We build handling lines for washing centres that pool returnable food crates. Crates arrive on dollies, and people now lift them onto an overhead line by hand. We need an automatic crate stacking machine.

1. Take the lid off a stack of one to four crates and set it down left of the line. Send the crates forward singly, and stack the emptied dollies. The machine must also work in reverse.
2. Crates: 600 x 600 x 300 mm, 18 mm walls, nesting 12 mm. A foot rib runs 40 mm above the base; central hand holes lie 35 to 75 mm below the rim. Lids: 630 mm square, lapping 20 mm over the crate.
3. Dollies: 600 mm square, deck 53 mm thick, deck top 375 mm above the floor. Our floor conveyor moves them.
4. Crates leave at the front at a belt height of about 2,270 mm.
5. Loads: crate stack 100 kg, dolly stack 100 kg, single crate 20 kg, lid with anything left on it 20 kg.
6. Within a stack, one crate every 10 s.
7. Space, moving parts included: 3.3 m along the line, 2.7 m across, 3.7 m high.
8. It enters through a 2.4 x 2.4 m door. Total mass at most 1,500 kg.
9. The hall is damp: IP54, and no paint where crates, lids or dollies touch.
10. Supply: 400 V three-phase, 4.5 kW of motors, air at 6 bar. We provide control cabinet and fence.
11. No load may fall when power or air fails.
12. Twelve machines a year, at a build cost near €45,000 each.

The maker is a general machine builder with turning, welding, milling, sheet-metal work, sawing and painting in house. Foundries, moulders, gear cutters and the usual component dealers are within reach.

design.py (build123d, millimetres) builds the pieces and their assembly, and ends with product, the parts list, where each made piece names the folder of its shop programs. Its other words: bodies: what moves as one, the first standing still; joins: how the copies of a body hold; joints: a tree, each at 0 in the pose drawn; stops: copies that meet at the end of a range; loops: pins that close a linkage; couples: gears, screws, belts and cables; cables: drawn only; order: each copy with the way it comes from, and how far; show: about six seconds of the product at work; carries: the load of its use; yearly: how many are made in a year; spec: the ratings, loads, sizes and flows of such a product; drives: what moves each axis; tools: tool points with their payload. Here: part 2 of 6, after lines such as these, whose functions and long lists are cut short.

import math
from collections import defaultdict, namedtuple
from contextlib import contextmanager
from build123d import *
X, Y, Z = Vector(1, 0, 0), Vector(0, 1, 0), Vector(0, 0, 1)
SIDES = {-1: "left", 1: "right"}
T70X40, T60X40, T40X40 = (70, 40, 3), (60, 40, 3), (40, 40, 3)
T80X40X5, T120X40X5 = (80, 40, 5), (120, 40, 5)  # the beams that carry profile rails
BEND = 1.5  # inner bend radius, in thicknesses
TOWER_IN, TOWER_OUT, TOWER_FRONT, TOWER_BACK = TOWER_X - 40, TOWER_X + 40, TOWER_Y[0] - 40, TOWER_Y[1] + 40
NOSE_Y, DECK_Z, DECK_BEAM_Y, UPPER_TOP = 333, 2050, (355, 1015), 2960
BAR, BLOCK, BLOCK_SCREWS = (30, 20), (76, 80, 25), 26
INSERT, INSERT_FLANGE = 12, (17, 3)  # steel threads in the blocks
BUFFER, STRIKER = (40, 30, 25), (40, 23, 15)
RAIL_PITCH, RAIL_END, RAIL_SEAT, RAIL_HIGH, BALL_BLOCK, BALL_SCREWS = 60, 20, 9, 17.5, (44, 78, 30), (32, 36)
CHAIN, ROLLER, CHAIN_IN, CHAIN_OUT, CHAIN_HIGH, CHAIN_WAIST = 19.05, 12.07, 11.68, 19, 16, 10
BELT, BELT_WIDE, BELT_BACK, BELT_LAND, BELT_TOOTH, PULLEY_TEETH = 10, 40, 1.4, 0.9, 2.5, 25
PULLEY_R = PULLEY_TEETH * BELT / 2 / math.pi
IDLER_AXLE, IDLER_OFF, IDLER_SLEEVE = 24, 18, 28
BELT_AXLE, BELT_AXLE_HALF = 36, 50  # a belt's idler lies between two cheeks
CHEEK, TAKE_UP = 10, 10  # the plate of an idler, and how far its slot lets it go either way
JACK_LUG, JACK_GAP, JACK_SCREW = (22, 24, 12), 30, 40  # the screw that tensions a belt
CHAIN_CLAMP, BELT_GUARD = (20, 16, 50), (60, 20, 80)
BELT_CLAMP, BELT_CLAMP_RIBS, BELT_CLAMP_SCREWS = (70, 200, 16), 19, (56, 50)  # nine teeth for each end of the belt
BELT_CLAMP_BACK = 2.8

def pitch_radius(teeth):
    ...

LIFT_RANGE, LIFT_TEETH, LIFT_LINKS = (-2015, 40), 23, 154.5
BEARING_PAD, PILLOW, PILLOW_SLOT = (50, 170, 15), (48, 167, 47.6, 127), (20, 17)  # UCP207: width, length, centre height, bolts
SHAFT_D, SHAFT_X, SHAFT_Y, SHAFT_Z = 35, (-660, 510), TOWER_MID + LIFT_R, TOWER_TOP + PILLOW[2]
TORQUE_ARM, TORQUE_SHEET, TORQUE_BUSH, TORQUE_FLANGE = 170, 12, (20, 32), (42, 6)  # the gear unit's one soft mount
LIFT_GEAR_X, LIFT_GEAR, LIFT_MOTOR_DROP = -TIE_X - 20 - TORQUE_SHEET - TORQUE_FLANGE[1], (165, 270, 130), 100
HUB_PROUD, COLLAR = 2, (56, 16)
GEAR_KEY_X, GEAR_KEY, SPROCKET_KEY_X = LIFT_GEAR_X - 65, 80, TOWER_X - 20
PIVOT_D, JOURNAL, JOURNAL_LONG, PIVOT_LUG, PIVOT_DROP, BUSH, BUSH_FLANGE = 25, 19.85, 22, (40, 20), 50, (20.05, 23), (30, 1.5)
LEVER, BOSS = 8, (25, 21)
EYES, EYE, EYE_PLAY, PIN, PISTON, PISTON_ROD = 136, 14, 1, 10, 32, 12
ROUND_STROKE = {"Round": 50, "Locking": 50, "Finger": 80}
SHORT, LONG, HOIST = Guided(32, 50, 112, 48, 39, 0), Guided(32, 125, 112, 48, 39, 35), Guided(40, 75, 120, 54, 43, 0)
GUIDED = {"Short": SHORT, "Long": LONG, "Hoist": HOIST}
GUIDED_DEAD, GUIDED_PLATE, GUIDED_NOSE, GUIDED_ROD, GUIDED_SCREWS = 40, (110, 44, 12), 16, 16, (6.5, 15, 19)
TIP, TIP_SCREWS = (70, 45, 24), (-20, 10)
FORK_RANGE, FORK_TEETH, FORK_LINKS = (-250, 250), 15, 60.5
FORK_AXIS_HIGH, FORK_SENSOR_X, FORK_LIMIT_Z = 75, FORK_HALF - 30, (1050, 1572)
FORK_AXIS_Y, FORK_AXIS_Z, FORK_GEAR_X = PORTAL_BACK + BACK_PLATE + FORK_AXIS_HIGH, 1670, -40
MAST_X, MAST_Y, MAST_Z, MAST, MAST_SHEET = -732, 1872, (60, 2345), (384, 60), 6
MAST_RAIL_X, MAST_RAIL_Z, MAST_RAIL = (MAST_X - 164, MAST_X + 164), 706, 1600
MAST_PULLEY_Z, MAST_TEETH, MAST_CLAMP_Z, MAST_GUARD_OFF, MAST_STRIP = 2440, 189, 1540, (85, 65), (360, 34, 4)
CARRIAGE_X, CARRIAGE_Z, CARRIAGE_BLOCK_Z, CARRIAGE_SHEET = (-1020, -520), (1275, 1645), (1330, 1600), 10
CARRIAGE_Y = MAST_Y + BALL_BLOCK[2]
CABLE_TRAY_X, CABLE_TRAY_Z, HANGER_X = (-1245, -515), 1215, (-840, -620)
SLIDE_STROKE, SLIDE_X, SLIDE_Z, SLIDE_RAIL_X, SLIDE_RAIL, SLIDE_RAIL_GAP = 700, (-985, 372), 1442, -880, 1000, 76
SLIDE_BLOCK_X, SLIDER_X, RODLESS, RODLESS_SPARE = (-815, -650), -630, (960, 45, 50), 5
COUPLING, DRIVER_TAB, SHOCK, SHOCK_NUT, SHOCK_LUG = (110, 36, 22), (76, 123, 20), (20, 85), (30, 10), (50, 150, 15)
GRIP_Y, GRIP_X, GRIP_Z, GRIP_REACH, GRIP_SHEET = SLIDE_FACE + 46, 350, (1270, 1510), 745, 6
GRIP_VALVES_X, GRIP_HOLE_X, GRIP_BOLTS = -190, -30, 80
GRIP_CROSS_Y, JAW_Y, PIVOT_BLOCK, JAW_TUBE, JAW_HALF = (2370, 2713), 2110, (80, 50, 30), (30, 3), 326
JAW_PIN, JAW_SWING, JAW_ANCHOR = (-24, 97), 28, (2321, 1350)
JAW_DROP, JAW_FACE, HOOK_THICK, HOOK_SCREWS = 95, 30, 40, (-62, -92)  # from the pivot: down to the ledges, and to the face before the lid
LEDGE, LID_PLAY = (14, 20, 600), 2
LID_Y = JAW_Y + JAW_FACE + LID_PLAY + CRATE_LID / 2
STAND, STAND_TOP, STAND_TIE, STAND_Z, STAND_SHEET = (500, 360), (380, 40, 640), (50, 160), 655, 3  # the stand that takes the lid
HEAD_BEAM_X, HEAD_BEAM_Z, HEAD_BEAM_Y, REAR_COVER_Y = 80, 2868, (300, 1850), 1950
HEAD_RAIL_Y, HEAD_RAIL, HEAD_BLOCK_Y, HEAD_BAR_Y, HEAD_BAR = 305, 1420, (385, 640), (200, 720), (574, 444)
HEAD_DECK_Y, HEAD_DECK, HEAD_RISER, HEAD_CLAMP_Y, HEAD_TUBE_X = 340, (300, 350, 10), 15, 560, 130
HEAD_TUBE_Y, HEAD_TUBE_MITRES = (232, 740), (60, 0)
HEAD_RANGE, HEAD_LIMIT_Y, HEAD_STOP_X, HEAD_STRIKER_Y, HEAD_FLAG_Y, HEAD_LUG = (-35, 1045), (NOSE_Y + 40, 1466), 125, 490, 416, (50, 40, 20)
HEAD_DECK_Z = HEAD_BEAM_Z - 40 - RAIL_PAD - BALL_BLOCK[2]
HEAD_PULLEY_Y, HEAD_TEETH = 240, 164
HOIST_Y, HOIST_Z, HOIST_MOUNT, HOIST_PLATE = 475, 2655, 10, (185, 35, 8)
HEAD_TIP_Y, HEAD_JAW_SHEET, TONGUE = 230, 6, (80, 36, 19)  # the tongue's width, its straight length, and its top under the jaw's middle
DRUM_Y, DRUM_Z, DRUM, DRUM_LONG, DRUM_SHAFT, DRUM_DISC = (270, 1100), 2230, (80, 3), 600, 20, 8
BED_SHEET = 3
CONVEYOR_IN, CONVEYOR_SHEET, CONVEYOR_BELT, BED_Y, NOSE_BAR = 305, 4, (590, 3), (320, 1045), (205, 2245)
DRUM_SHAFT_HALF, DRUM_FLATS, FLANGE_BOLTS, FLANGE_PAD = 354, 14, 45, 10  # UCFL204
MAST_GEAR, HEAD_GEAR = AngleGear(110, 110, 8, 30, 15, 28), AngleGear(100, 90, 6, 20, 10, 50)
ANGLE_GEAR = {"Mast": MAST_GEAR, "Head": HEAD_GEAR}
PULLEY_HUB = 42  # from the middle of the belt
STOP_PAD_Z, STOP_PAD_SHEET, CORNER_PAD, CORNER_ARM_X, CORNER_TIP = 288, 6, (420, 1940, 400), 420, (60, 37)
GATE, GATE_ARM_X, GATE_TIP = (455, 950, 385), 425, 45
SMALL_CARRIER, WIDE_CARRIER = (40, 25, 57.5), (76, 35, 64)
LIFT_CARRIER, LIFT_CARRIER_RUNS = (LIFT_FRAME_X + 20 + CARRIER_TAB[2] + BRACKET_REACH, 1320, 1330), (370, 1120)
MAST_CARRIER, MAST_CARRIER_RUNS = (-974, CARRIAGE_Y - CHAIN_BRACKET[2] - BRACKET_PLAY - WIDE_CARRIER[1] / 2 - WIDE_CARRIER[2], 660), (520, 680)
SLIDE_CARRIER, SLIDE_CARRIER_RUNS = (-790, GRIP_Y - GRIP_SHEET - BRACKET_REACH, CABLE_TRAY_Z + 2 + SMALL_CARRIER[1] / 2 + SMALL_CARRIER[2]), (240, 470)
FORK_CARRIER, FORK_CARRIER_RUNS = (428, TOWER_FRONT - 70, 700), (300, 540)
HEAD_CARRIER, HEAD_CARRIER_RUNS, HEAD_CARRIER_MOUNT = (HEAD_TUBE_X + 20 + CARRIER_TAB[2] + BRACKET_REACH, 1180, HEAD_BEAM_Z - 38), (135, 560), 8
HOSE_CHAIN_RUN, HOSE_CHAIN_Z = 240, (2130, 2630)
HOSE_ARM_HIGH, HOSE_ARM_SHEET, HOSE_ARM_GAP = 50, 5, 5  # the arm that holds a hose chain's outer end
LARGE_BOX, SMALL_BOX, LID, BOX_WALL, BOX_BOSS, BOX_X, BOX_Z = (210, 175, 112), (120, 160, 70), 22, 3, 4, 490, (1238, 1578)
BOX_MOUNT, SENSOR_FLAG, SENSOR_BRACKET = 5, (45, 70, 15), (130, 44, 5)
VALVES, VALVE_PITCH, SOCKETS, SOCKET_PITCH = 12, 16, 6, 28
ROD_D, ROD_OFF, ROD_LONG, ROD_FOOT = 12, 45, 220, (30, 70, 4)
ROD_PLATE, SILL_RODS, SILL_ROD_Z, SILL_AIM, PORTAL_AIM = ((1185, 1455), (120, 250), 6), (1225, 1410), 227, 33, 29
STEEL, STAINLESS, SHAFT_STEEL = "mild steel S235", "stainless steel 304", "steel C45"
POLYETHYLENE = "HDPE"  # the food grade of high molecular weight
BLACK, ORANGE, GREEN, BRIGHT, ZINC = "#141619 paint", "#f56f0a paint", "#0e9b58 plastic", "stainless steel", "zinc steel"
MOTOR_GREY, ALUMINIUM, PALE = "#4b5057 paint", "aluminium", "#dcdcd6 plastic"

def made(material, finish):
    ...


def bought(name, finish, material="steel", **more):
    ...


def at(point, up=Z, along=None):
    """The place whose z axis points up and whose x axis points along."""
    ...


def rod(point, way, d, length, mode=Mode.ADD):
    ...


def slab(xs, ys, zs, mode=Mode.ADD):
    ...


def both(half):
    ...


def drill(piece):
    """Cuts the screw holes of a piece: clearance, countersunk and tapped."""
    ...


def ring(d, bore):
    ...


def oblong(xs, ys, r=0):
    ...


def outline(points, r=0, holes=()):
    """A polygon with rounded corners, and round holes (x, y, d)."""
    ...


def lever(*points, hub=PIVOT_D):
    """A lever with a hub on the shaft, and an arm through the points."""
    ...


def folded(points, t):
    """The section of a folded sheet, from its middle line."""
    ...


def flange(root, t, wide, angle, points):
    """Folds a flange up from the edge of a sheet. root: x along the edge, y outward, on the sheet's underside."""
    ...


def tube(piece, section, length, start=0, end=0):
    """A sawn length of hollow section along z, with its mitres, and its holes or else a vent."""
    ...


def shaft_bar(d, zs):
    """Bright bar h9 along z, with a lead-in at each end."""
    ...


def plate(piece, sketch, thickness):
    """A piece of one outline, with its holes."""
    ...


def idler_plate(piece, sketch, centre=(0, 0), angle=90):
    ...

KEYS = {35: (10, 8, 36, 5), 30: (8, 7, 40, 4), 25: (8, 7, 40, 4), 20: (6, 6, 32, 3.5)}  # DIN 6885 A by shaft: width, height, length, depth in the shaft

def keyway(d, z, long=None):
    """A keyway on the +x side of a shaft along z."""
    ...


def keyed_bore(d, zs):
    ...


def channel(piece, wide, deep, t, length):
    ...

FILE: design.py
# ---------------------------------------------------------------- Rear carriage, slide and gripper

@made(STEEL, ORANGE)
def make_rear_carriage_plate():
    (x0, x1), (z0, z1) = CARRIAGE_X, CARRIAGE_Z
    return plate("Rear carriage plate", oblong((x0 - MAST_X, x1 - MAST_X), (0, z1 - z0), 10), CARRIAGE_SHEET)


@made(STEEL, ORANGE)
def make_driver_tab():
    """Drives the slide through the floating coupling, and meets its two shock absorbers."""
    return plate("Driver tab", oblong(both(DRIVER_TAB[0] / 2), (0, DRIVER_TAB[1])), DRIVER_TAB[2])


@made(STEEL, ORANGE)
def make_shock_lug():
    wide, high, thick = SHOCK_LUG
    return plate("Shock lug", oblong(both(wide / 2), (-high, wide / 2)) - Circle(SHOCK[0] / 2 + 0.5), thick)


@made(STAINLESS, BRIGHT)
def make_cable_tray():
    return channel("Cable tray", 50, 22, 2, CABLE_TRAY_X[1] - CABLE_TRAY_X[0])


@made(STAINLESS, BRIGHT)
def make_tray_hanger():
    with BuildPart() as part:
        extrude(folded([(1.5, 150), (1.5, -1.5), (SLIDE_CARRIER[1] + 28 - CARRIAGE_Y - CARRIAGE_SHEET, -1.5)], 3), 15, both=True)
        drill("Tray hanger")
    return part.part


@made(STEEL, ORANGE)
def make_slide_beam():
    return tube("Slide beam", T120X40X5, SLIDE_X[1] - SLIDE_X[0])


@made(STEEL, ORANGE)
def make_gripper_back_plate():
    half, high = GRIP_X + 20 + GRIP_SHEET, GRIP_Z[1] - GRIP_Z[0]
    return plate("Gripper back plate", outline([(-half, 0), (half, 0), (half, high), (-half, high)], 4, [(GRIP_HOLE_X, 75, 50)]), GRIP_SHEET)


@made(STEEL, ORANGE)
def make_gripper_cheek():
    high = GRIP_Z[1] - GRIP_Z[0]
    with BuildPart() as part:
        extrude(outline([(0, 0), (GRIP_REACH, 0), (GRIP_REACH, 60), (30, high), (0, high)]), GRIP_SHEET)
        extrude(outline([(70, 45), (GRIP_REACH - 190, 45), (70, 162)], 5), GRIP_SHEET, mode=Mode.SUBTRACT)
        extrude(oblong((10, 28), (45, high - 35), 4), GRIP_SHEET, mode=Mode.SUBTRACT)
    return part.part


@made(STEEL, ORANGE)
def make_gripper_arm():
    return tube("Gripper arm", T40X40, GRIP_REACH)


@made(STEEL, ORANGE)
def make_gripper_cross_tube():
    return tube("Gripper cross tube", T40X40, 2 * (GRIP_X - 20))


@made(STEEL, ORANGE)
def make_jaw_anchor_plate():
    reach = GRIP_CROSS_Y[0] - JAW_ANCHOR[0]
    return plate("Jaw anchor plate", outline([(reach - 20, -40), (reach + 20, -40), (reach + 20, -15), (10, 18), (-18, 18), (-18, -18)]), 8)


@made(STEEL, ORANGE)
def make_jaw_cylinder_plate():
    return plate("Jaw cylinder plate", oblong(both(45), (-90, 0), 5), 8)


@made(STAINLESS, BRIGHT)
def make_jaw_tube():
    return plate("Jaw tube", ring(JAW_TUBE[0], JAW_TUBE[0] - 2 * JAW_TUBE[1]), 2 * (GRIP_X + PIVOT_BLOCK[2] / 2))


@made(STAINLESS, BRIGHT)
def make_jaw_side():
    """Its ear lies beside the lid, and keeps it from sliding out sideways."""
    ear, low = JAW_FACE + 22, -JAW_DROP - 10
    with BuildPart() as part:
        with BuildSketch():
            Circle(23)
            Polygon((-23, 0), (-23, low), (ear, low), (ear, 25 - JAW_DROP), (23, 0), align=None)
            Circle(JAW_TUBE[0] / 2 + 0.15, mode=Mode.SUBTRACT)
        extrude(amount=LEVER)
        drill("Jaw side")
    return part.part


HOOK_RELIEF = 14


@made(POLYETHYLENE, GREEN)
def make_lid_hook():
    """Its ledge goes under the lid's skirt. The relief over the ledge leaves room for the cutter"""
    nose, top = JAW_FACE + LEDGE[0], HOOK_SCREWS[0] + 12
    with BuildPart() as part:
        with BuildSketch():
            Polygon((-10, top), (-10, -JAW_DROP - 17), (22, -JAW_DROP - 30), (nose, -JAW_DROP - 7), (nose, -JAW_DROP), (JAW_FACE, -JAW_DROP), (JAW_FACE, top), align=None)
            with Locations((JAW_FACE, HOOK_RELIEF / 2 - JAW_DROP)):
                Circle(HOOK_RELIEF / 2, mode=Mode.SUBTRACT)
        extrude(amount=HOOK_THICK)
        drill("Lid hook")
    return part.part


@made(STAINLESS, BRIGHT)
def make_jaw_lever():
    return plate("Jaw lever", lever(JAW_PIN, hub=JAW_TUBE[0]), LEVER)


@made(STAINLESS, BRIGHT)
def make_jaw_bar():
    return plate("Jaw bar", oblong(both(JAW_HALF), both(35)), 8)


@made(STAINLESS, BRIGHT)
def make_push_jaw():
    points = [(-JAW_HALF, -108), (JAW_HALF, -108), (JAW_HALF, -55), (70, 20), (-70, 20), (-JAW_HALF, -55)]
    return plate("Push jaw", outline(points, 6), 6)


@made(POLYETHYLENE, GREEN)
def make_jaw_ledge():
    """Goes under the far side of the lid's skirt"""
    return plate("Jaw ledge", oblong(both(LEDGE[1] / 2), both(LEDGE[0] / 2)), LEDGE[2])


@made(STAINLESS, BRIGHT)
def make_lid_stand():
    """Stands on the floor, open at the back"""
    return channel("Lid stand", *STAND, STAND_SHEET, STAND_Z - STAND_SHEET)


@made(STAINLESS, BRIGHT)
def make_lid_stand_top():
    """Carries the lid's skirt at its left and right, and ends short of both jaws"""
    return channel("Lid stand top", *STAND_TOP[:2], STAND_SHEET, STAND_TOP[2])


@made(STAINLESS, BRIGHT)
def make_lid_stand_tie():
    """Sets the stand's place from the mast, and bends a little where the floor is uneven"""
    return channel("Lid stand tie", LID_Y - STAND[1] / 2 - MAST_Y, STAND_TIE[0], STAND_SHEET, STAND_TIE[1])


# ---------------------------------------------------------------- Head

@made(STEEL, BLACK)
def make_head_motor_plate():
    return plate("Head motor plate", outline([(-50, -31), (150, -31), (150, 50), (-50, 50)], 4, [(0, 0, HEAD_GEAR.shaft + 6)]), HEAD_GEAR.plate)


@made(STEEL, BLACK)
def make_head_idler_plate():
    return idler_plate("Head idler plate", oblong((-110, 35), (-20, 35), 4), angle=0)


def head_lug(piece):
    return plate(piece, oblong(both(HEAD_LUG[0] / 2), both(HEAD_LUG[1] / 2)), HEAD_LUG[2])


@made(STEEL, BLACK)
def make_buffer_lug():
    return head_lug("Buffer lug")


@made(STEEL, BLACK)
def make_sensor_lug():
    return head_lug("Sensor lug")


@made(STEEL, "#35373a paint")
def make_front_cover():
    with BuildPart() as part:
        extrude(folded([(-260, -1), (1, -1), (1, 175)], 2), 50, both=True)
        drill("Front cover")
    return part.part


@made(STAINLESS, BRIGHT)
def make_rear_cover():
    return channel("Rear cover", 2 * (HEAD_BEAM_X + 22), REAR_COVER_Y - HEAD_BEAM_Y[1] + 32, 2, 100)


@made(STEEL, ORANGE)
def make_head_deck():
    return plate("Head deck", oblong(both(HEAD_DECK[0] / 2), (0, HEAD_DECK[1]), 6), HEAD_DECK[2])


@made(STEEL, ORANGE)
def make_clamp_riser():
    return plate("Clamp riser", oblong(both(BELT_CLAMP[0] / 2 + 5), both(BELT_CLAMP[1] / 2), 4), HEAD_RISER)


@made(STEEL, ORANGE)
def make_head_tube():
    return tube("Head tube", T60X40, HEAD_TUBE_Y[1] - HEAD_TUBE_Y[0], *HEAD_TUBE_MITRES)


@made(STEEL, BLACK)
def make_head_carrier_mount():
    return plate("Head carrier mount", oblong(both(SMALL_CARRIER[0] / 2), (0, 70), 3), HEAD_CARRIER_MOUNT)


@made(STEEL, ORANGE)
def make_head_front_bar():
    return tube("Head front bar", T70X40, HEAD_BAR[0])


@made(STEEL, ORANGE)
def make_head_rear_bar():
    return tube("Head rear bar", T70X40, HEAD_BAR[1])


@made(STEEL, ORANGE)
def make_hoist_mount():
    return plate("Hoist mount", oblong(both(HOIST.wide / 2), (0, HEAD_DECK_Z - HEAD_DECK[2] - HOIST_Z)), HOIST_MOUNT)


@made(STEEL, ORANGE)
def make_head_cylinder_plate():
    return plate("Head cylinder plate", oblong(both(HOIST_PLATE[0]), both(HOIST_PLATE[1]), 5), HOIST_PLATE[2])


@made(STAINLESS, BRIGHT)
def make_head_jaw():
    """It dips into the crate and spreads: its tongue enters the hand hole and bears the crate, and its tips centre it"""
    (wide, long, drop), t = TONGUE, HEAD_JAW_SHEET
    half, high, root, notch = HEAD_TIP_Y + TIP[0] / 2, TIP[1] / 2, BEND * t - drop, wide / 2 + t
    with BuildPart() as part:
        extrude(outline([(-half, -high), (-notch, -high), (-notch, root), (notch, root), (notch, -high), (half, -high), (half, high), (-half, high)]), t)
        flange(Plane((wide / 2, root, 0), x_dir=-X, z_dir=Z), t, wide, 90, [(0, 0), (wide, 0), (wide, long - 12), (wide - 8, long), (8, long), (0, long - 12)])
        drill("Head jaw")
    return part.part


# ---------------------------------------------------------------- Conveyor

def conveyor_side(piece, hand):
    t, leg = CONVEYOR_SHEET, DECK_Z - DRUM_Z + (BEND + 1) * CONVEYOR_SHEET
    with BuildPart() as part:
        extrude(oblong((NOSE_BAR[0] - 25 - DRUM_Y[0], DRUM_Y[1] + 45 - DRUM_Y[0]), both(65), 10), t)
        for y in DECK_BEAM_Y:
            slab((y - DRUM_Y[0] - 35, y - DRUM_Y[0] + 35), (leg, 0), (0, t))
            flange(Plane((y - DRUM_Y[0] + 35, leg, 0), x_dir=-X, z_dir=Z), t, 70, 90, [(0, 0), (70, 0), (70, 36), (0, 36)])
        rod((0, 0, 0), Z, DRUM_SHAFT + 6, t, Mode.SUBTRACT)
        take_up = oblong(both(DRUM_SHAFT / 2 + TAKE_UP), both(DRUM_FLATS / 2 + 0.2))  # holds the drum motor's shaft by its flats
        extrude(Pos(DRUM_Y[1] - DRUM_Y[0], 0) * take_up, t, mode=Mode.SUBTRACT)
        if hand < 0:
            mirror(about=Plane.XY, mode=Mode.REPLACE)
        drill(piece)
    return part.part


@made(STAINLESS, BRIGHT)
def make_left_conveyor_side():
    return conveyor_side("Left conveyor side", -1)


@made(STAINLESS, BRIGHT)
def make_right_conveyor_side():
    return conveyor_side("Right conveyor side", 1)


@made(STAINLESS, BRIGHT)
def make_flange_pad():
    return plate("Flange pad", oblong(both(60), both(30), 8) - Circle(DRUM_SHAFT / 2 + 3), FLANGE_PAD)


@made(STAINLESS, BRIGHT)
def make_conveyor_jack_lug():
    return plate("Conveyor jack lug", oblong(both(JACK_LUG[0] / 2), both(JACK_LUG[1] / 2)), JACK_LUG[2])


@made(STAINLESS, BRIGHT)
def make_slider_bed():
    return channel("Slider bed", 2 * CONVEYOR_IN, 40, BED_SHEET, BED_Y[1] - BED_Y[0])


@made(STAINLESS, BRIGHT)
def make_nose_bar():
    with BuildPart() as part:
        rod((0, 0, 0), Z, PIVOT_D, 2 * CONVEYOR_IN)
        drill("Nose bar")
    return part.part


@made(STAINLESS, BRIGHT)
def make_drum_shell():
    """Without its crown"""
    return plate("Drum shell", ring(DRUM[0], DRUM[0] - 2 * DRUM[1]), DRUM_LONG)


@made(STAINLESS, BRIGHT)
def make_drum_disc():
    return plate("Drum disc", ring(DRUM[0] - 2 * DRUM[1] - 0.3, DRUM_SHAFT + 0.3), DRUM_DISC)


@made(STAINLESS, BRIGHT)
def make_drum_shaft():
    return shaft_bar(DRUM_SHAFT, both(DRUM_SHAFT_HALF))


@made(POLYETHYLENE, GREEN)
def make_conveyor_guide():
    return plate("Conveyor guide", oblong(both(20), both(8)), 560)


# ---------------------------------------------------------------- Floor pads

@made(STEEL, BLACK)
def make_stop_pad_mount():
    return plate("Stop pad mount", oblong(both(45), (-190, 0), 5), 10)


@made(STEEL, ORANGE)
def make_stop_pad():
    with BuildPart() as part:
        extrude(folded([(24, STOP_PAD_SHEET / 2), (-42, STOP_PAD_SHEET / 2), (-42, -38)], STOP_PAD_SHEET), 90, both=True)
        drill("Stop pad")
    return part.part


@made(POLYETHYLENE, GREEN)
def make_stop_pad_bar():
    return plate("Stop pad bar", oblong(both(20), both(7)), 190)


PAD_MOUNT, CORNER_ARM_MITRES = 10, (0, 45)
CORNER_ARM = CORNER_PAD[1] + CORNER_ARM_X - CORNER_PAD[0] - (LONG.thick / 2 + PAD_MOUNT) * math.sqrt(2) - TOWER_BACK


@made(STEEL, BLACK)
def make_corner_pad_arm():
    return tube("Corner pad arm", T40X40, CORNER_ARM, *CORNER_ARM_MITRES)


@made(STEEL, BLACK)
def make_corner_pad_mount():
    return plate("Corner pad mount", oblong(both(45), (-45, 165), 5), PAD_MOUNT)


@made(STEEL, ORANGE)
def make_corner_pad_plate():
    return plate("Corner pad plate", oblong(both(GUIDED_PLATE[0] / 2), both(GUIDED_PLATE[1] / 2), 4), 8)


@made(STEEL, ORANGE)
def make_corner_pad_finger():
    x, y = CORNER_TIP[0] + 30, CORNER_TIP[1] + 20
    return plate("Corner pad finger", outline([(-15, 15), (15, -15), (45, -15), (x, 15), (x, y), (y - 30, y)]), 8)


@made(STEEL, BLACK)
def make_gate_arm():
    return tube("Gate arm", T40X40, TOWER_FRONT - GATE[1] - LONG.thick / 2 - PAD_MOUNT)


@made(STEEL, ORANGE)
def make_gate_finger():
    return plate("Gate finger", oblong((0, GATE_TIP + 22), both(20)), 8)


# ---------------------------------------------------------------- Mounts of the electrics

@made(STEEL, BLACK)
def make_box_mount():
    """The folded roof keeps drips off the box."""
    w, h, deep = LARGE_BOX
    with BuildPart() as part:
        extrude(folded([(BOX_MOUNT / 2, -h / 2), (BOX_MOUNT / 2, h / 2 + 12), (deep + 14, h / 2 + 12)], BOX_MOUNT), w / 2 + 2, both=True)
        drill("Box mount")
    return part.part


@made(STEEL, BLACK)
def make_small_box_mount():
    return plate("Small box mount", oblong(both(SMALL_BOX[0] / 2), (-SMALL_BOX[1] / 2, SMALL_BOX[1] / 2 + 50), 4), BOX_MOUNT)


@made(STEEL, BLACK)
def make_sensor_bracket():
    long, wide, thick = SENSOR_BRACKET
    return plate("Sensor bracket", oblong((-20, long - 20), both(wide / 2), 4), thick)


@made(STEEL, BLACK)
def make_rod_plate():
    ys, zs, thick = ROD_PLATE
    return plate("Rod plate", oblong(ys, zs, 6), thick)


ROD_BEND = 24


@made(STAINLESS, BRIGHT)
def make_sensor_rod():
    with BuildPart() as part:
        with BuildLine(Plane.YZ) as path:
            FilletPolyline((0, 0), (0, ROD_OFF), (ROD_LONG, ROD_OFF), radius=ROD_BEND)
        with BuildSketch():
            Circle(ROD_D / 2)
        sweep(path=path.line)
    return part.part


@made(STAINLESS, BRIGHT)
def make_rod_foot():
    return plate("Rod foot", oblong(both(ROD_FOOT[0] / 2), (-ROD_FOOT[1] / 2, ROD_FOOT[1] / 2), 4), ROD_FOOT[2])


@made(STEEL, BLACK)
def make_hose_chain_arm():
    """Stands on the post beside a hose chain; its flange lies inside the loop and carries the outer run"""
    wide, _, r = SMALL_CARRIER
    beside, reach = wide / 2 + HOSE_ARM_GAP + HOSE_ARM_SHEET / 2, 2 * r - HOSE_ARM_SHEET / 2
    with BuildPart() as part:
        extrude(folded([(0, beside), (reach, beside), (reach, -wide / 2)], HOSE_ARM_SHEET), HOSE_ARM_HIGH / 2, both=True)
        drill("Hose chain arm")
    return part.part


# ---------------------------------------------------------------- Bought: gear motors

MOTORS = {  # its place on the gear unit, with x toward the terminal box; diameter; length; whether the glands face the fan
    "Lift": (at((0, -LIFT_MOTOR_DROP, LIFT_GEAR[2] + 40), Z, -X), 175, 430, False),
    "Fork": (at((0, 0, -140), -Z, Y), 130, 310, False),
    "Mast": (at((MAST_GEAR.side / 2 + 15, 0, -55), X, Z), 130, 310, True),
    "Head": (at((HEAD_GEAR.side / 2 + 15, 0, -50), X, -Z), 120, 205, False),
}
FINNED = 0.42  # of a motor's length


def motor_gland(name, k):
    """The mouth of the power gland (0) or the encoder gland (1), and the way out of it."""
    _, d, length, to_fan = MOTORS[name]
    return Vector(0.62 * d, both(0.14 * d)[k], FINNED * length + 16 if to_fan else 4), Z if to_fan else -Z


def motor(name):
    """A finned brake motor with fan cowl and terminal box."""
    place, d, length, _ = MOTORS[name]
    finned = FINNED * length
    with BuildPart() as part:
        with BuildSketch():
            Circle(0.4 * d)
            with PolarLocations(0.43 * d, 20):
                Rectangle(0.1 * d, 3)
        extrude(amount=finned)
        rod((0, 0, 0), Z, 0.94 * d, 14)
        with BuildSketch(Plane.XY.offset(finned)) as cowl:
            RegularPolygon(d / 2, 8, major_radius=False, rotation=22.5)
            fillet(cowl.vertices(), d / 4)
        extrude(amount=length - finned)
        chamfer(part.faces().sort_by(Axis.Z)[-1].edges(), d / 12)
        with BuildSketch(Plane.XY.offset(length)):
            for k in range(-3, 4):
                with Locations((k * d / 10, 0)):
                    Rectangle(d / 20, d * math.sqrt(0.5 - (k / 5.5) ** 2))
        extrude(amount=-3, mode=Mode.SUBTRACT)  # the fan's grille
        extrude(Plane.XY.offset(finned + 0.25 * d) * ring(1.2 * d, 0.99 * d), 1.5, mode=Mode.SUBTRACT)  # the seam of the brake's cover
        slab(both(0.12 * d), (0.39 * d, 0.49 * d), (0.25 * finned, 0.7 * finned))  # name plate
        extrude(Plane((0.3 * d, 0, finned / 2 + 10), x_dir=Y, z_dir=X) * oblong(both(0.3 * d), both(finned / 2 - 8), 8), 0.46 * d)
        for mouth, way in (motor_gland(name, k) for k in (0, 1)):
            rod(mouth, -way, 18, 16)
    add(place * part.part)


LIFT_MOTOR = "parallel-shaft gear motor 1.5 kW 400 V 3.3 A, 21:1, brake 20 Nm, absolute multi-turn encoder, hollow shaft 35 H7"
FORK_MOTOR = "helical gear motor 1.1 kW 400 V 2.5 A, 23:1, brake 20 Nm, absolute multi-turn encoder, feet"
MAST_MOTOR = "bevel gear motor 1.1 kW 400 V 2.5 A, 15:1, brake 20 Nm, absolute multi-turn encoder, shaft 30"
HEAD_MOTOR = "bevel gear motor 0.55 kW 400 V 1.4 A, 10:1, brake 5 Nm, absolute multi-turn encoder, shaft 20"
CONVEYOR_MOTOR = "drum motor 80 x 600, 0.25 kW 400 V 0.8 A, planetary 20:1"
RUN = 0.1  # between the fixed and the moving part of a unit


def output(d, zs, collar):
    """A gear unit's output along z, with the wheel that keeps it inside."""
    rod((0, 0, zs[0]), Z, d, zs[1] - zs[0])
    rod((0, 0, collar), Z, d + 16, 16)


def output_room(d, zs, collar):
    rod((0, 0, zs[0]), Z, d + RUN, zs[1] - zs[0], Mode.SUBTRACT)
    rod((0, 0, collar - RUN), Z, d + 16 + RUN, 16 + 2 * RUN, Mode.SUBTRACT)


@bought(LIFT_MOTOR, MOTOR_GREY, "cast iron", grams=36000)
def make_lift_motor():
    wide, high, thick = LIFT_GEAR
    with BuildPart() as part:
        extrude(oblong(both(wide / 2), (85 - high, 85), 55), thick)
        chamfer(part.faces().sort_by(Axis.Z)[-1].edges(), 10)
        for z in (20, thick - 34):
            extrude(Plane.XY.offset(z) * oblong(both(wide / 2 + 5), (80 - high, 90), 60), 10)
        rod((0, -LIFT_MOTOR_DROP, thick - 10), Z, 130, 50)
        motor("Lift")
        output_room(50, (0, thick + 40), 50)
        drill("Lift motor")
    return part.part


@bought(LIFT_MOTOR, "steel")
def make_lift_motor_output():
    with BuildPart() as part:
        output(50, (-HUB_PROUD, LIFT_GEAR[2] + HUB_PROUD), 50)
        keyed_bore(SHAFT_D, (-HUB_PROUD, LIFT_GEAR[2] + HUB_PROUD))
    return part.part


@bought("shaft collar DIN 705 A 35", ZINC)
def make_shaft_collar():
    return plate("Shaft collar", ring(COLLAR[0], SHAFT_D), COLLAR[1])


@bought("flanged torque arm bush 20 x 32, polyurethane 80 Shore A", "black rubber", "TPU")
def make_torque_bush():
    with BuildPart() as part:
        extrude(ring(TORQUE_BUSH[1], TORQUE_BUSH[0]), TORQUE_SHEET / 2 - 0.5)
        extrude(ring(TORQUE_FLANGE[0], TORQUE_BUSH[0]), -TORQUE_FLANGE[1])
    return part.part


@bought("spacer sleeve 20 x 13 x 24", ZINC)
def make_torque_sleeve():
    return plate("Torque sleeve", ring(TORQUE_BUSH[0], 13), TORQUE_SHEET + 2 * TORQUE_FLANGE[1])


@bought(FORK_MOTOR, MOTOR_GREY, "cast iron", grams=24000)
def make_fork_motor():
    with BuildPart() as part:
        extrude(oblong((-FORK_AXIS_HIGH + 5, 60), both(52), 22), -140)
        slab((-FORK_AXIS_HIGH, -FORK_AXIS_HIGH + 20), both(75), (-135, -5))
        motor("Fork")
        output_room(25, (-70, 0), -50)
        drill("Fork motor")
    return part.part


@bought(FORK_MOTOR, "steel")
def make_fork_motor_output():
    with BuildPart() as part:
        output(25, (-69, 8 - FORK_GEAR_X), -50)
        keyway(25, -FORK_GEAR_X - 14)
    return part.part


def angle_gear(name):
    """A right-angle unit: its flange face is z = 0, its motor points along x."""
    side, thick, _, d, *_ = ANGLE_GEAR[name]
    with BuildPart() as part:
        extrude(oblong(both(side / 2), both(side / 2), 8), -thick)
        for y in range(-30, 31, 15):
            slab((-side / 2, 3 - side / 2), (y - 5, y + 5), (22 - thick, -22), Mode.SUBTRACT)  # between its ribs
        for y in both(side / 2 - 20):
            for z in (-11, 11 - thick):
                rod((-side / 2, y, z), X, 8, 10, Mode.SUBTRACT)  # spare mounting holes
        rod((side / 2 - 5, 0, -thick / 2), X, 0.8 * thick, 20)
        motor(name)
        output_room(d, (-50, 0), -40)
        drill(name + " motor")
    return part.part


def hub_side(gear):
    """A pulley's hub lies toward the gear unit (-1) where there is room for it, or else outside (1)."""
    return -1 if gear.off > PULLEY_HUB else 1


def key_place(gear):
    return gear.plate + gear.off + 12 * hub_side(gear)


def angle_output(gear):
    with BuildPart() as part:
        output(gear.shaft, (-49, gear.plate + gear.off + (PULLEY_HUB if hub_side(gear) > 0 else 25)), -40)
        keyway(gear.shaft, key_place(gear))
    return part.part


@bought(MAST_MOTOR, "#6d737b paint", "aluminium", grams=21000)
def make_mast_motor():
    return angle_gear("Mast")


@bought(MAST_MOTOR, "steel")
def make_mast_motor_output():
    return angle_output(MAST_GEAR)


@bought(HEAD_MOTOR, MOTOR_GREY, "aluminium", grams=11000)
def make_head_motor():
    return angle_gear("Head")


@bought(HEAD_MOTOR, "steel")
def make_head_motor_output():
    return angle_output(HEAD_GEAR)


STATOR, DRUM_END, DRUM_GLAND = (60, 320), CONVEYOR_IN + 20, (13, 10)

@bought(CONVEYOR_MOTOR, "steel", grams=6000)
def make_drum_motor():
    """The fixed shaft, with stator, gearing and cable gland"""
    with BuildPart() as part:
        with BuildSketch():
            Circle(DRUM_SHAFT / 2)
            Rectangle(2 * DRUM_SHAFT, DRUM_FLATS, mode=Mode.INTERSECT)
        extrude(amount=DRUM_END, both=True)
        rod((0, 0, -CONVEYOR_IN), Z, DRUM_SHAFT, 2 * CONVEYOR_IN)
        rod((0, 0, -STATOR[1] / 2), Z, *STATOR)
        rod((0, 0, DRUM_END), Z, *DRUM_GLAND)
    return part.part


@bought(CONVEYOR_MOTOR, ZINC)
def make_drum_motor_shell():
    with BuildPart() as part:
        rod((0, 0, -DRUM_LONG / 2), Z, DRUM[0], DRUM_LONG)
        rod((0, 0, -DRUM_LONG / 2), Z, DRUM_SHAFT + RUN, DRUM_LONG, Mode.SUBTRACT)
        for s in SIDES:
            rod((0, 0, s * (STATOR[1] / 2 + 10)), Z * s, DRUM[0] - 2 * DRUM[1], (DRUM_LONG - STATOR[1]) / 2 - 30, Mode.SUBTRACT)
        rod((0, 0, -STATOR[1] / 2 - RUN), Z, DRUM[0] - 2 * DRUM[1], STATOR[1] + 2 * RUN, Mode.SUBTRACT)
    return part.part


# ---------------------------------------------------------------- Bought: bearings, chains, belts and rails

PILLOW_NAME, FLANGE_NAME = "pillow block ball bearing UCP207", "flange ball bearing UCFL204"


@bought(PILLOW_NAME, "#33373c paint", "cast iron", grams=1100)
def make_pillow_block():
    wide, long, high, bolts = PILLOW
    with BuildPart() as part:
        with BuildSketch():
            Circle(46)
            Polygon((-46, 0), (-48, 18 - high), (48, 18 - high), (46, 0), align=None)
        extrude(amount=15, both=True)
        extrude(Plane.XZ.offset(high) * oblong(both(long / 2), both(wide / 2), 12), -18)
        rod((0, 44, 0), Y, 8, 12)  # grease nipple
        output_room(50, both(16), -8)
        with BuildSketch(Plane.XZ.offset(high)):
            with GridLocations(bolts, 0, 2, 1):
                SlotOverall(*PILLOW_SLOT)
        extrude(amount=-18, mode=Mode.SUBTRACT)
    return part.part


@bought(PILLOW_NAME, "steel", grams=500)
def make_pillow_block_ring():
    with BuildPart() as part:
        output(50, (-17, 28), -8)
        rod((0, 0, -17), Z, SHAFT_D, 45, Mode.SUBTRACT)
        drill("Pillow block ring")
    return part.part


@bought(FLANGE_NAME, "#33373c paint", "cast iron", grams=330)
def make_flange_bearing():
    with BuildPart() as part:
        with BuildSketch():
            Circle(30)
            with Locations(*((x, 0) for x in both(FLANGE_BOLTS))):
                Circle(12)
            make_hull()
        extrude(amount=11)
        rod((0, 0, 0), Z, 60, 23)
        extrude(Plane.XY.offset(13) * ring(62, 58.6), 4, mode=Mode.SUBTRACT)  # the cap's groove
        output_room(32, (0, 23), 4)
        drill("Flange bearing")
    return part.part


@bought(FLANGE_NAME, "steel", grams=150)
def make_flange_bearing_ring():
    with BuildPart() as part:
        output(32, (2, 33), 4)
        rod((0, 0, 2), Z, DRUM_SHAFT, 31, Mode.SUBTRACT)
        drill("Flange bearing ring")
    return part.part


@bought("end cap for UCFL204", "#e0666c plastic", "PP")
def make_bearing_cap():
    with BuildPart() as part:
        rod((0, 0, 13), Z, 65, 28)
        fillet(part.faces().sort_by(Axis.Z)[-1].edges(), 10)
        rod((0, 0, 16.9), Z, 60.1, 6.1, Mode.SUBTRACT)
        rod((0, 0, 13), Z, 59, 10, Mode.SUBTRACT)  # its bead
        rod((0, 0, 13), Z, 50, 25, Mode.SUBTRACT)
    return part.part


def chain_pins(teeth, links):
    """The pins of a loop round sprockets at the origin and at links pitches along y; the first lies on +x."""
    r, span, pins = pitch_radius(teeth), links * CHAIN, []
    for k in range(round(2 * links + teeth)):
        half, u = divmod(k, links + teeth / 2)
        turn = max(u - links, 0) * 2 * math.pi / teeth
        x, y = r * math.cos(turn), min(u, links) * CHAIN + r * math.sin(turn)
        pins.append(Vector(-x, span - y) if half else Vector(x, y))
    return pins


def roller_chain(teeth, links):
    """The link plates of each side are one waisted band"""
    pins, rims = chain_pins(teeth, links), []
    for side in (1, -1):
        normals = [(b - a).cross(Z).normalized() * side for a, b in zip(pins, pins[1:] + pins[:1])]
        waists = [(a + b) / 2 + n * CHAIN_WAIST / 2 for a, b, n in zip(pins, pins[1:] + pins[:1], normals)]
        crowns = [pin + (normals[k - 1] + normals[k]).normalized() * CHAIN_HIGH / 2 for k, pin in enumerate(pins)]
        rims.append(Wire([Edge.make_three_point_arc(waists[k - 1], crowns[k], waists[k]) for k in range(len(pins))]))
    band = Face(rims[0], rims[1:])
    plates = [Solid.extrude(Pos(0, 0, z) * band, Z * (CHAIN_OUT - CHAIN_IN) / 2) for z in (-CHAIN_OUT / 2, CHAIN_IN / 2)]
    rollers = [Solid.make_cylinder(ROLLER / 2, CHAIN_IN, Plane(pin - Z * CHAIN_IN / 2)) for pin in pins]
    return plates[0].fuse(plates[1], *rollers, glue=True)


@bought("roller chain ISO 606 12B-1, 332 links", "#505154 steel", grams=7300)
def make_lift_chain():
    return roller_chain(LIFT_TEETH, LIFT_LINKS)


@bought("roller chain ISO 606 12B-1, 136 links", "#505154 steel", grams=3000)
def make_fork_chain():
    return roller_chain(FORK_TEETH, FORK_LINKS)


def sprocket_teeth(teeth, first):
    """first: the turn of the first roller seat from +x, in teeth."""
    r = pitch_radius(teeth)
    with BuildSketch() as sketch:
        Circle(r + 4)
        with PolarLocations(r, teeth, first * 360 / teeth):
            Circle(ROLLER / 2 + 0.05, mode=Mode.SUBTRACT)
            Polygon((-2, -5.5), (5, -8.5), (5, 8.5), (-2, 5.5), align=None, mode=Mode.SUBTRACT)
    return sketch.sketch


def drive_sprocket(piece, teeth, d, hub, hand):
    with BuildPart() as part:
        extrude(sprocket_teeth(teeth, 0.5), 5.5, both=True)
        rod((0, 0, 0), Z * hand, hub, 36)
        keyed_bore(d, both(40))
        drill(piece)
    return part.part


@bought("sprocket 12B-1, 23 teeth, bore 35 H7, keyway in line with a tooth", "steel")
def make_lift_sprocket():
    return drive_sprocket("Lift sprocket", LIFT_TEETH, SHAFT_D, 70, 1)


@bought("sprocket 12B-1, 15 teeth, bore 25 H7, keyway", "steel")
def make_fork_sprocket():
    return drive_sprocket("Fork sprocket", FORK_TEETH, 25, 56, 1)


def idler_wheel(teeth):
    with BuildPart() as part:
        extrude(sprocket_teeth(teeth, 0), 5.5, both=True)
        rod((0, 0, -9), Z, 52, 18)
        rod((0, 0, -9), Z, IDLER_AXLE + RUN, 18, Mode.SUBTRACT)
        rod((0, 0, -5 - RUN), Z, 36 + RUN, 10 + 2 * RUN, Mode.SUBTRACT)
    return part.part


def idler_sleeve(piece):
    with BuildPart() as part:
        rod((0, 0, -IDLER_OFF), Z, IDLER_AXLE, IDLER_SLEEVE)
        rod((0, 0, -5), Z, 36, 10)
        drill(piece)
    return part.part


LIFT_IDLER_NAME, FORK_IDLER_NAME = (f"idler sprocket 12B-1, {teeth} teeth, with ball bearing" for teeth in (LIFT_TEETH, FORK_TEETH))
BELT_IDLER_NAME = "idler pulley AT10, 25 teeth, with ball bearings, on an axle 100 long that is tapped M12 at both ends"


@bought(LIFT_IDLER_NAME, "steel")
def make_lift_idler():
    return idler_wheel(LIFT_TEETH)


@bought(LIFT_IDLER_NAME, "steel")
def make_lift_idler_sleeve():
    return idler_sleeve("Lift idler sleeve")


@bought(FORK_IDLER_NAME, "steel")
def make_fork_idler():
    return idler_wheel(FORK_TEETH)


@bought(FORK_IDLER_NAME, "steel")
def make_fork_idler_sleeve():
    return idler_sleeve("Fork idler sleeve")


@bought("chain anchor for 12B-1, two pins", ZINC)
def make_chain_anchor():
    """The two ends of the chain are pinned in it; the chain is drawn as a closed loop that stands still"""
    back, front, side = CHAIN_CLAMP
    with BuildPart() as part:
        slab(both(side / 2), both(side / 2), (-back, front))
        slab(both(CHAIN_HIGH / 2 + 0.3), both(side / 2), both(CHAIN_OUT / 2), Mode.SUBTRACT)
        for y in both(CHAIN / 2):
            slab(both(side / 2), (y - 3.4, y + 3.4), both(5.5))
        drill("Chain anchor")
    return part.part


def stadium(r, span):
    with BuildSketch() as sketch:
        SlotCenterPoint((0, span / 2), (0, span), 2 * r)
    return sketch.sketch


def toothed_belt(teeth):
    """A loop round pulleys at the origin and at teeth pitches along y. Its ends meet in the clamp, and its teeth are drawn on the straights only"""
    land, tip = PULLEY_R - BELT_LAND, PULLEY_R - BELT_LAND - BELT_TOOTH
    flank = [(x, k * BELT + y) for k in range(teeth) for x, y in ((land, 1.5), (tip, 2.5), (tip, 7.5), (land, 8.5))][8:-8]
    with BuildSketch() as inside:
        with BuildLine():
            for s in SIDES:
                Polyline((s * land, 0), *((s * x, y) for x, y in flank), (s * land, teeth * BELT))
            ThreePointArc((-land, 0), (0, -land), (land, 0))
            ThreePointArc((-land, teeth * BELT), (0, teeth * BELT + land), (land, teeth * BELT))
        make_face()
    with BuildPart() as part:
        extrude(Plane.XY.offset(-BELT_WIDE / 2) * (stadium(PULLEY_R + BELT_BACK, teeth * BELT) - inside.sketch), BELT_WIDE, dir=Z)
    return part.part


@bought("toothed belt 40 AT10, steel cords, 4030 long", "#eeeadc plastic", "TPU", grams=1000)
def make_mast_belt():
    return toothed_belt(MAST_TEETH)


@bought("toothed belt 40 AT10, steel cords, 3530 long", "#2a2b2d plastic", "TPU", grams=900)
def make_head_belt():
    return toothed_belt(HEAD_TEETH)


def pulley_rim():
    with BuildSketch() as teeth:
        Circle(PULLEY_R - BELT_LAND)
        with PolarLocations(PULLEY_R - BELT_LAND, PULLEY_TEETH):
            Polygon((-2.6, -2.5), (0.5, -3.8), (0.5, 3.8), (-2.6, 2.5), align=None, mode=Mode.SUBTRACT)
    extrude(teeth.sketch, BELT_WIDE / 2 + 2, both=True)
    for s in SIDES:
        rod((0, 0, s * (BELT_WIDE / 2 + 2)), Z * s, 2 * PULLEY_R + 6, 2)


def belt_pulley_body(piece, gear):
    with BuildPart() as part:
        pulley_rim()
        rod((0, 0, 0), Z * hub_side(gear), gear.shaft + 26, PULLEY_HUB)
        keyed_bore(gear.shaft, both(PULLEY_HUB))
        drill(piece)
    return part.part


PULLEY_NAME = "steel pulley AT10, 25 teeth, flanged, bore {} H7, keyway"


@bought(PULLEY_NAME.format(MAST_GEAR.shaft), ZINC)
def make_mast_pulley():
    return belt_pulley_body("Mast pulley", MAST_GEAR)


@bought(PULLEY_NAME.format(HEAD_GEAR.shaft), ZINC)
def make_head_pulley():
    return belt_pulley_body("Head pulley", HEAD_GEAR)


@bought(BELT_IDLER_NAME, ALUMINIUM, "aluminium")
def make_belt_idler():
    with BuildPart() as part:
        pulley_rim()
        rod((0, 0, -25), Z, IDLER_AXLE + RUN, 50, Mode.SUBTRACT)
        rod((0, 0, -5 - RUN), Z, 36 + RUN, 10 + 2 * RUN, Mode.SUBTRACT)
    return part.part


@bought(BELT_IDLER_NAME, "steel")
def make_belt_idler_sleeve():
    with BuildPart() as part:
        rod((0, 0, -BELT_AXLE_HALF), Z, IDLER_AXLE, 2 * BELT_AXLE_HALF)
        rod((0, 0, -5), Z, 36, 10)
        for s in SIDES:
            rod((0, 0, s * BELT_AXLE_HALF), -Z * s, BELT_AXLE, BELT_AXLE_HALF - 25)
        drill("Belt idler sleeve")
    return part.part


@bought("belt clamp 40 AT10, 200 long, toothed plate on its base", ALUMINIUM, "aluminium")
def make_belt_clamp():
    wide, long, high = BELT_CLAMP
    land = BELT_CLAMP_BACK + BELT_BACK + BELT_LAND
    with BuildPart() as part:
        slab(both(wide / 2), both(long / 2), (0, high))
        slab(both(BELT_WIDE / 2 + 0.5), both(long / 2), (BELT_CLAMP_BACK, land + BELT_TOOTH), Mode.SUBTRACT)
        for k in range(-(BELT_CLAMP_RIBS // 2), BELT_CLAMP_RIBS // 2 + 1):
            slab(both(BELT_WIDE / 2 + 0.5), (k * BELT - 1.4, k * BELT + 1.4), (land, high))
        drill("Belt clamp")
    return part.part


@bought("endless PVC conveyor belt 590 x 3", "#202226 plastic", "PVC")
def make_conveyor_belt():
    span = DRUM_Y[1] - DRUM_Y[0]
    with BuildPart() as part:
        extrude(stadium(DRUM[0] / 2 + CONVEYOR_BELT[1], span) - stadium(DRUM[0] / 2, span), CONVEYOR_BELT[0] / 2, both=True)
    return part.part


RAIL_NAME = "profile rail guide size 20 with sealed ball blocks"


def rail_section(play=0):
    half = [(10, 0), (10, 5), (7, 8), (7, 10), (10, 13), (10, RAIL_HIGH)]
    half = [(x + play, y + play * (y > 15)) for x, y in half]
    return Plane.XZ * outline(half + [(-x, y) for x, y in half[::-1]])


def profile_rail(piece, length):
    with BuildPart() as part:
        extrude(rail_section(), -length)
        drill(piece)
    return part.part


@bought(RAIL_NAME, "steel")
def make_mast_rail():
    return profile_rail("Mast rail", MAST_RAIL)


@bought(RAIL_NAME, "steel")
def make_slide_rail():
    return profile_rail("Slide rail", SLIDE_RAIL)


@bought(RAIL_NAME, "steel")
def make_head_rail():
    return profile_rail("Head rail", HEAD_RAIL)


@bought(RAIL_NAME, "steel", grams=300)
def make_ball_block():
    wide, long, high = BALL_BLOCK
    with BuildPart() as part:
        slab(both(wide / 2), both(25), (4.6, high))
        slab(both(wide / 2 - 1), both(long / 2), (4.6, high - 1))
        extrude(rail_section(0.04), long, both=True, mode=Mode.SUBTRACT)
        drill("Ball block")
    return part.part


@bought("polyurethane buffer 40 x 30 x 25 with steel sleeve", "black rubber", "TPU")
def make_buffer():
    return plate("Buffer", oblong(both(BUFFER[0] / 2), both(BUFFER[1] / 2), 3), BUFFER[2])


@bought("flanged threaded insert M8, 12 x 25, knurled", BRIGHT, "stainless steel")
def make_block_insert():
    """As long as the block is thick, so that the screw clamps steel on steel."""
    with BuildPart() as part:
        rod((0, 0, 0), Z, INSERT + 0.08, BLOCK[2])
        rod((0, 0, BLOCK[2]), -Z, *INSERT_FLANGE)
        drill("Block insert")
    return part.part


@bought("flanged polymer bush 20 x 23 x 21.5", "#3a3a38 plastic", "acetal (POM)")
def make_bush():
    with BuildPart() as part:
        extrude(ring(BUSH[1] + 0.08, BUSH[0]), PIVOT_LUG[1])
        extrude(ring(BUSH_FLANGE[0], BUSH[0]), -BUSH_FLANGE[1])
    return part.part


def key(d, long=None):
    wide, high, usual, _ = KEYS[d]
    with BuildPart() as part:
        with BuildSketch():
            SlotOverall(long or usual, wide)
        extrude(amount=high)
    return part.part


@bought("parallel key DIN 6885 A 10 x 8 x 36", "steel")
def make_key_10():
    return key(35)


@bought("parallel key DIN 6885 A 10 x 8 x 80", "steel")
def make_gear_key():
    return key(35, GEAR_KEY)


@bought("parallel key DIN 6885 A 8 x 7 x 40", "steel")
def make_key_8():
    return key(25)


@bought("parallel key DIN 6885 A 6 x 6 x 32", "steel")
def make_key_6():
    return key(20)


# ---------------------------------------------------------------- Bought: pneumatics

FITTED = "flow controls, piloted check valves and two reed switches"
ROUND_NAME = {kind: f"round pneumatic cylinder 32 x {stroke} with rod eye, {FITTED}" for kind, stroke in ROUND_STROKE.items()}
ROUND_NAME["Locking"] += ", and a sprung end lock that holds it extended until air frees it"
RODLESS_NAME = f"rodless pneumatic cylinder 32 x {SLIDE_STROKE + 2 * RODLESS_SPARE} with {FITTED}"
GUIDED_NAME = {size: f"guided pneumatic cylinder {g.bore} x {g.stroke} with {FITTED}" for size, g in GUIDED.items()}


def eye():
    extrude(Plane.YZ * ring(22, PIN + 0.1), EYE / 2, both=True)


def round_barrel(kind):
    stroke = ROUND_STROKE[kind]
    with BuildPart() as part:
        eye()
        slab(both(EYE / 2), both(8), (7, 18))
        rod((0, 0, 16), Z, PISTON + 2, stroke + 74)
        rod((0, 0, stroke + 90), Z, 22, 10)
        for z in (26, stroke + 80):
            rod((0, PISTON / 2, z), Y, 11, 15)  # G1/8 flow controls
        if kind == "Locking":
            rod((0, -PISTON / 2 + 2, stroke + 78), -Y, 15, 16)  # the lock's piston and spring
        rod((0, 0, 40), Z, PISTON, stroke + 15, Mode.SUBTRACT)
        rod((0, 0, stroke + 50), Z, PISTON_ROD + RUN, 50, Mode.SUBTRACT)
    return part.part


def round_rod(kind):
    eyes = EYES + ROUND_STROKE[kind]
    with BuildPart() as part:
        eye()
        rod((0, 0, -7), -Z, PISTON_ROD, eyes - 47)
        rod((0, 0, 40 - eyes), Z, PISTON - RUN, 15)
    return part.part


@bought(ROUND_NAME["Round"], BRIGHT, "stainless steel", grams=420)
def make_round_cylinder():
    return round_barrel("Round")


@bought(ROUND_NAME["Round"], "steel", grams=180)
def make_round_cylinder_rod():
    return round_rod("Round")


@bought(ROUND_NAME["Locking"], BRIGHT, "stainless steel", grams=470)
def make_locking_cylinder():
    return round_barrel("Locking")


@bought(ROUND_NAME["Locking"], "steel", grams=180)
def make_locking_cylinder_rod():
    return round_rod("Locking")


@bought(ROUND_NAME["Finger"], BRIGHT, "stainless steel", grams=450)
def make_finger_cylinder():
    return round_barrel("Finger")


@bought(ROUND_NAME["Finger"], "steel", grams=210)
def make_finger_cylinder_rod():
    return round_rod("Finger")


@bought("shoulder screw ISO 7379 10 x 16, M8", "blackened steel", threads=[{"male": True, "d": 8, "pitch": 1.25, "from": [0, 0, 0], "to": [0, 0, -13]}])
def make_shoulder_screw():
    with BuildPart() as part:
        rod((0, 0, 0), -Z, 8, 13)
        rod((0, 0, 0), Z, PIN, EYE + 2 * EYE_PLAY)
        rod((0, 0, EYE + 2 * EYE_PLAY), Z, 16, 7)
        socket(5, EYE + 2 * EYE_PLAY + 7, 4)
    return part.part


def guided_body(size):
    piston, stroke, wide, thick, rods, _ = GUIDED[size]
    long = stroke + GUIDED_DEAD
    with BuildPart() as part:
        extrude(oblong(both(wide / 2), both(thick / 2), 3), -long)
        for x in both(7):
            for y in both(thick / 2):
                slab((x - 2, x + 2), (y - 3, y + 3), (-long, 0), Mode.SUBTRACT)  # switch grooves
        for z in (-14, 14 - long):
            rod((wide / 2, 0, z), X, 12, 12)  # G1/8 flow controls
        for x in both(rods):
            rod((x, 0, 0), -Z, 20 + RUN, long, Mode.SUBTRACT)
        rod((0, 0, 0), -Z, GUIDED_ROD + RUN, 30, Mode.SUBTRACT)
        rod((0, 0, -20), -Z, piston, stroke + 12, Mode.SUBTRACT)
        drill(size + " guided cylinder")
    return part.part


def guided_rods(size):
    (wide, thick, high), unit = GUIDED_PLATE, GUIDED[size]
    long = unit.stroke + GUIDED_DEAD + GUIDED_NOSE
    with BuildPart() as part:
        extrude(oblong(both(wide / 2), both(thick / 2), 3), -high)
        for x in both(unit.rods):
            rod((x, 0, -high), -Z, 20, long - high + unit.tail)
        rod((0, 0, -high), -Z, GUIDED_ROD, long - high - 8)
        rod((0, 0, 8 - long), Z, unit.bore - RUN, 12)
        drill(size + " guided rods")
    return part.part


@bought(GUIDED_NAME["Short"], ALUMINIUM, "aluminium", grams=1000)
def make_short_guided_cylinder():
    return guided_body("Short")


@bought(GUIDED_NAME["Short"], "steel", grams=950)
def make_short_guided_rods():
    return guided_rods("Short")


@bought(GUIDED_NAME["Long"], ALUMINIUM, "aluminium", grams=1800)
def make_long_guided_cylinder():
    return guided_body("Long")


@bought(GUIDED_NAME["Long"], "steel", grams=1550)
def make_long_guided_rods():
    return guided_rods("Long")


@bought(GUIDED_NAME["Hoist"], ALUMINIUM, "aluminium", grams=1500)
def make_hoist_guided_cylinder():
    return guided_body("Hoist")


@bought(GUIDED_NAME["Hoist"], "steel", grams=1200)
def make_hoist_guided_rods():
    return guided_rods("Hoist")


RODLESS_DEAD = (RODLESS[0] - SLIDE_STROKE) / 2
RODLESS_PORTS = [Vector(x, RODLESS[1] / 2 + 12, 30) for x in (12 - RODLESS_DEAD, RODLESS[0] - RODLESS_DEAD - 12)]


@bought(RODLESS_NAME, ALUMINIUM, "aluminium", grams=3300)
def make_rodless_cylinder():
    long, wide, high = RODLESS
    x0, x1 = -RODLESS_DEAD, long - RODLESS_DEAD
    with BuildPart() as part:
        slab((x0, x1), both(wide / 2), (0, high))
        slab((x0 - 25, x1 + 25), both(wide / 2), (0, 6))
        for y in both(wide / 2):
            slab((x0 + 25, x1 - 25), (y - 2, y + 2), (30, 35), Mode.SUBTRACT)
        for port in RODLESS_PORTS:
            rod(port, -Y, 12, 12)  # G1/8 flow controls
        rod((-100 - RODLESS_SPARE, 0, high / 2), X, PISTON, SLIDE_STROKE + 200 + 2 * RODLESS_SPARE, Mode.SUBTRACT)
        slab((-100, SLIDE_STROKE + 100), both(3), (high / 2, high), Mode.SUBTRACT)
        drill("Rodless cylinder")
    return part.part


@bought(RODLESS_NAME, ALUMINIUM, "aluminium", grams=500)
def make_rodless_slider():
    high = RODLESS[2]
    with BuildPart() as part:
        rod((-100, 0, high / 2), X, PISTON - RUN, 200)
        slab(both(50), both(3 - RUN), (high / 2, high + 2))
        slab(both(60), both(18), (high + RUN, high + 14))
        drill("Rodless slider")
    return part.part


@bought("floating coupling for a rodless cylinder of 32 bore", ZINC, grams=300)
def make_floating_coupling():
    """It drives along x, and its block floats 2.5 either way in y and z; the pin between foot and block is not drawn"""
    long, wide, high = COUPLING
    with BuildPart() as part:
        slab(both(long / 2), both(wide / 2), (0, 6))
        slab(both(30), both(wide / 2 - 3), (6, high))
        drill("Floating coupling")
    return part.part


@bought("hydraulic shock absorber M20 x 1.5 with stop collar, stroke 12, 41 J", "blackened steel", grams=160,
        threads=[{"male": True, "d": SHOCK[0], "pitch": 1.5, "from": [0, 0, -3], "to": [0, 0, 8 - SHOCK[1]]}])
def make_shock_absorber():
    """It takes 13 J of the loaded slide. Its plunger is drawn pushed in to the collar"""
    d, long = SHOCK
    with BuildPart() as part:
        rod((0, 0, 0), -Z, d - 3, long)
        rod((0, 0, -3), -Z, d, long - 11)
    return part.part


@bought("ISO4035 M20x1.5", ZINC)
def make_shock_nut():
    return nut(SHOCK[0], *SHOCK_NUT)


ISLAND_HALF = VALVES * VALVE_PITCH / 2 + 4


def valve_port(valve, k):
    return Vector(38, (valve - (VALVES - 1) / 2) * VALVE_PITCH, (18, 44)[k])


@bought("valve island 24 V, twelve 5/2 double-solenoid valves, inputs for the reed switches, fieldbus plug", "#3c4148 plastic", "PA6-GF30", grams=1600)
def make_valve_island():
    with BuildPart() as part:
        slab(both(28), both(ISLAND_HALF + 17), (0, 10))
        slab(both(28), both(ISLAND_HALF), (0, 30))
        with BuildSketch(Plane.XY.offset(30)):
            with GridLocations(0, VALVE_PITCH, 1, VALVES):
                Rectangle(52, VALVE_PITCH - 2)
        extrude(amount=28)
        with Locations(*(Plane(valve_port(valve, k), z_dir=-X) for valve in range(VALVES) for k in (0, 1))):
            Cylinder(5.5, 12, align=(Align.CENTER, Align.CENTER, Align.MIN))
        drill("Valve island")
    return part.part


@bought("air service unit G1/2: lockable valve, filter regulator, two-channel safety dump valve 24 V with soft start, pressure switch 24 V", "#9aa0a6 plastic", "PA6-GF30", grams=1300)
def make_air_unit():
    """Upright along y; its inlet faces -x"""
    with BuildPart() as part:
        slab(both(35), both(25), (0, 55))
        rod((0, -25, 32), -Y, 42, 95)
        rod((0, 25, 32), Y, 34, 45)
        rod((0, 0, 55), Z, 42, 16)
        rod((-35, 0, 32), -X, 22, 25)
        slab((19, 35), (25, 60), (10, 50))  # the dump valve's solenoids
        drill("Air unit")
    return part.part


# ---------------------------------------------------------------- Bought: electrics

def energy_chain(piece, size, runs):
    """A U about the origin, its runs along y: the fixed one on -x, the moving one on +x."""
    wide, high, r = size

    def band(half, past):
        with BuildSketch() as sketch:
            add(ring(2 * (r + half), 2 * (r - half)))
            Rectangle(4 * r, 2 * r, align=(Align.CENTER, Align.MIN), mode=Mode.SUBTRACT)
            for x, run in zip(both(r), runs):
                add(oblong((x - half, x + half), (0, run + past)))
        return sketch.sketch

    pitch = math.pi * r / 5
    links = [Location((x, (k + 0.5) * pitch)) for x, run in zip(both(r), runs) for k in range(int((run - 50) / pitch))]
    links += [Rot(0, 0, -36 * k - 18) * Pos(r, 0) for k in range(5)]
    with BuildPart() as part:
        extrude(band(high / 2, 0), wide / 2, both=True)
        extrude(band(high / 2 - 4, 1), wide / 2 - 5, both=True, mode=Mode.SUBTRACT)
        with Locations(*links):
            Box(high + 6, 0.55 * pitch, wide - 12, mode=Mode.SUBTRACT)
        drill(piece)
    return part.part


@bought("energy chain 40 x 25, R45, with end brackets, 1670 long", "#1b1c1e plastic", "PA6-GF30", grams=800)
def make_lift_energy_chain():
    return energy_chain("Lift energy chain", SMALL_CARRIER, LIFT_CARRIER_RUNS)


@bought("energy chain 76 x 35, R48, with end brackets, 1400 long", "#1b1c1e plastic", "PA6-GF30", grams=1300)
def make_mast_energy_chain():
    return energy_chain("Mast energy chain", WIDE_CARRIER, MAST_CARRIER_RUNS)


@bought("energy chain 40 x 25, R45, with end brackets, 890 long", "#1b1c1e plastic", "PA6-GF30", grams=430)
def make_slide_energy_chain():
    return energy_chain("Slide energy chain", SMALL_CARRIER, SLIDE_CARRIER_RUNS)


@bought("energy chain 40 x 25, R45, with end brackets, 1020 long", "#1b1c1e plastic", "PA6-GF30", grams=490)
def make_fork_energy_chain():
    return energy_chain("Fork energy chain", SMALL_CARRIER, FORK_CARRIER_RUNS)


@bought("energy chain 40 x 25, R45, with end brackets, 880 long", "#1b1c1e plastic", "PA6-GF30", grams=420)
def make_head_energy_chain():
    return energy_chain("Head energy chain", SMALL_CARRIER, HEAD_CARRIER_RUNS)


@bought("energy chain 40 x 25, R45, with end brackets, 660 long", "#1b1c1e plastic", "PA6-GF30", grams=320)
def make_hose_chain():
    return energy_chain("Hose chain", SMALL_CARRIER, (HOSE_CHAIN_RUN, HOSE_CHAIN_RUN))
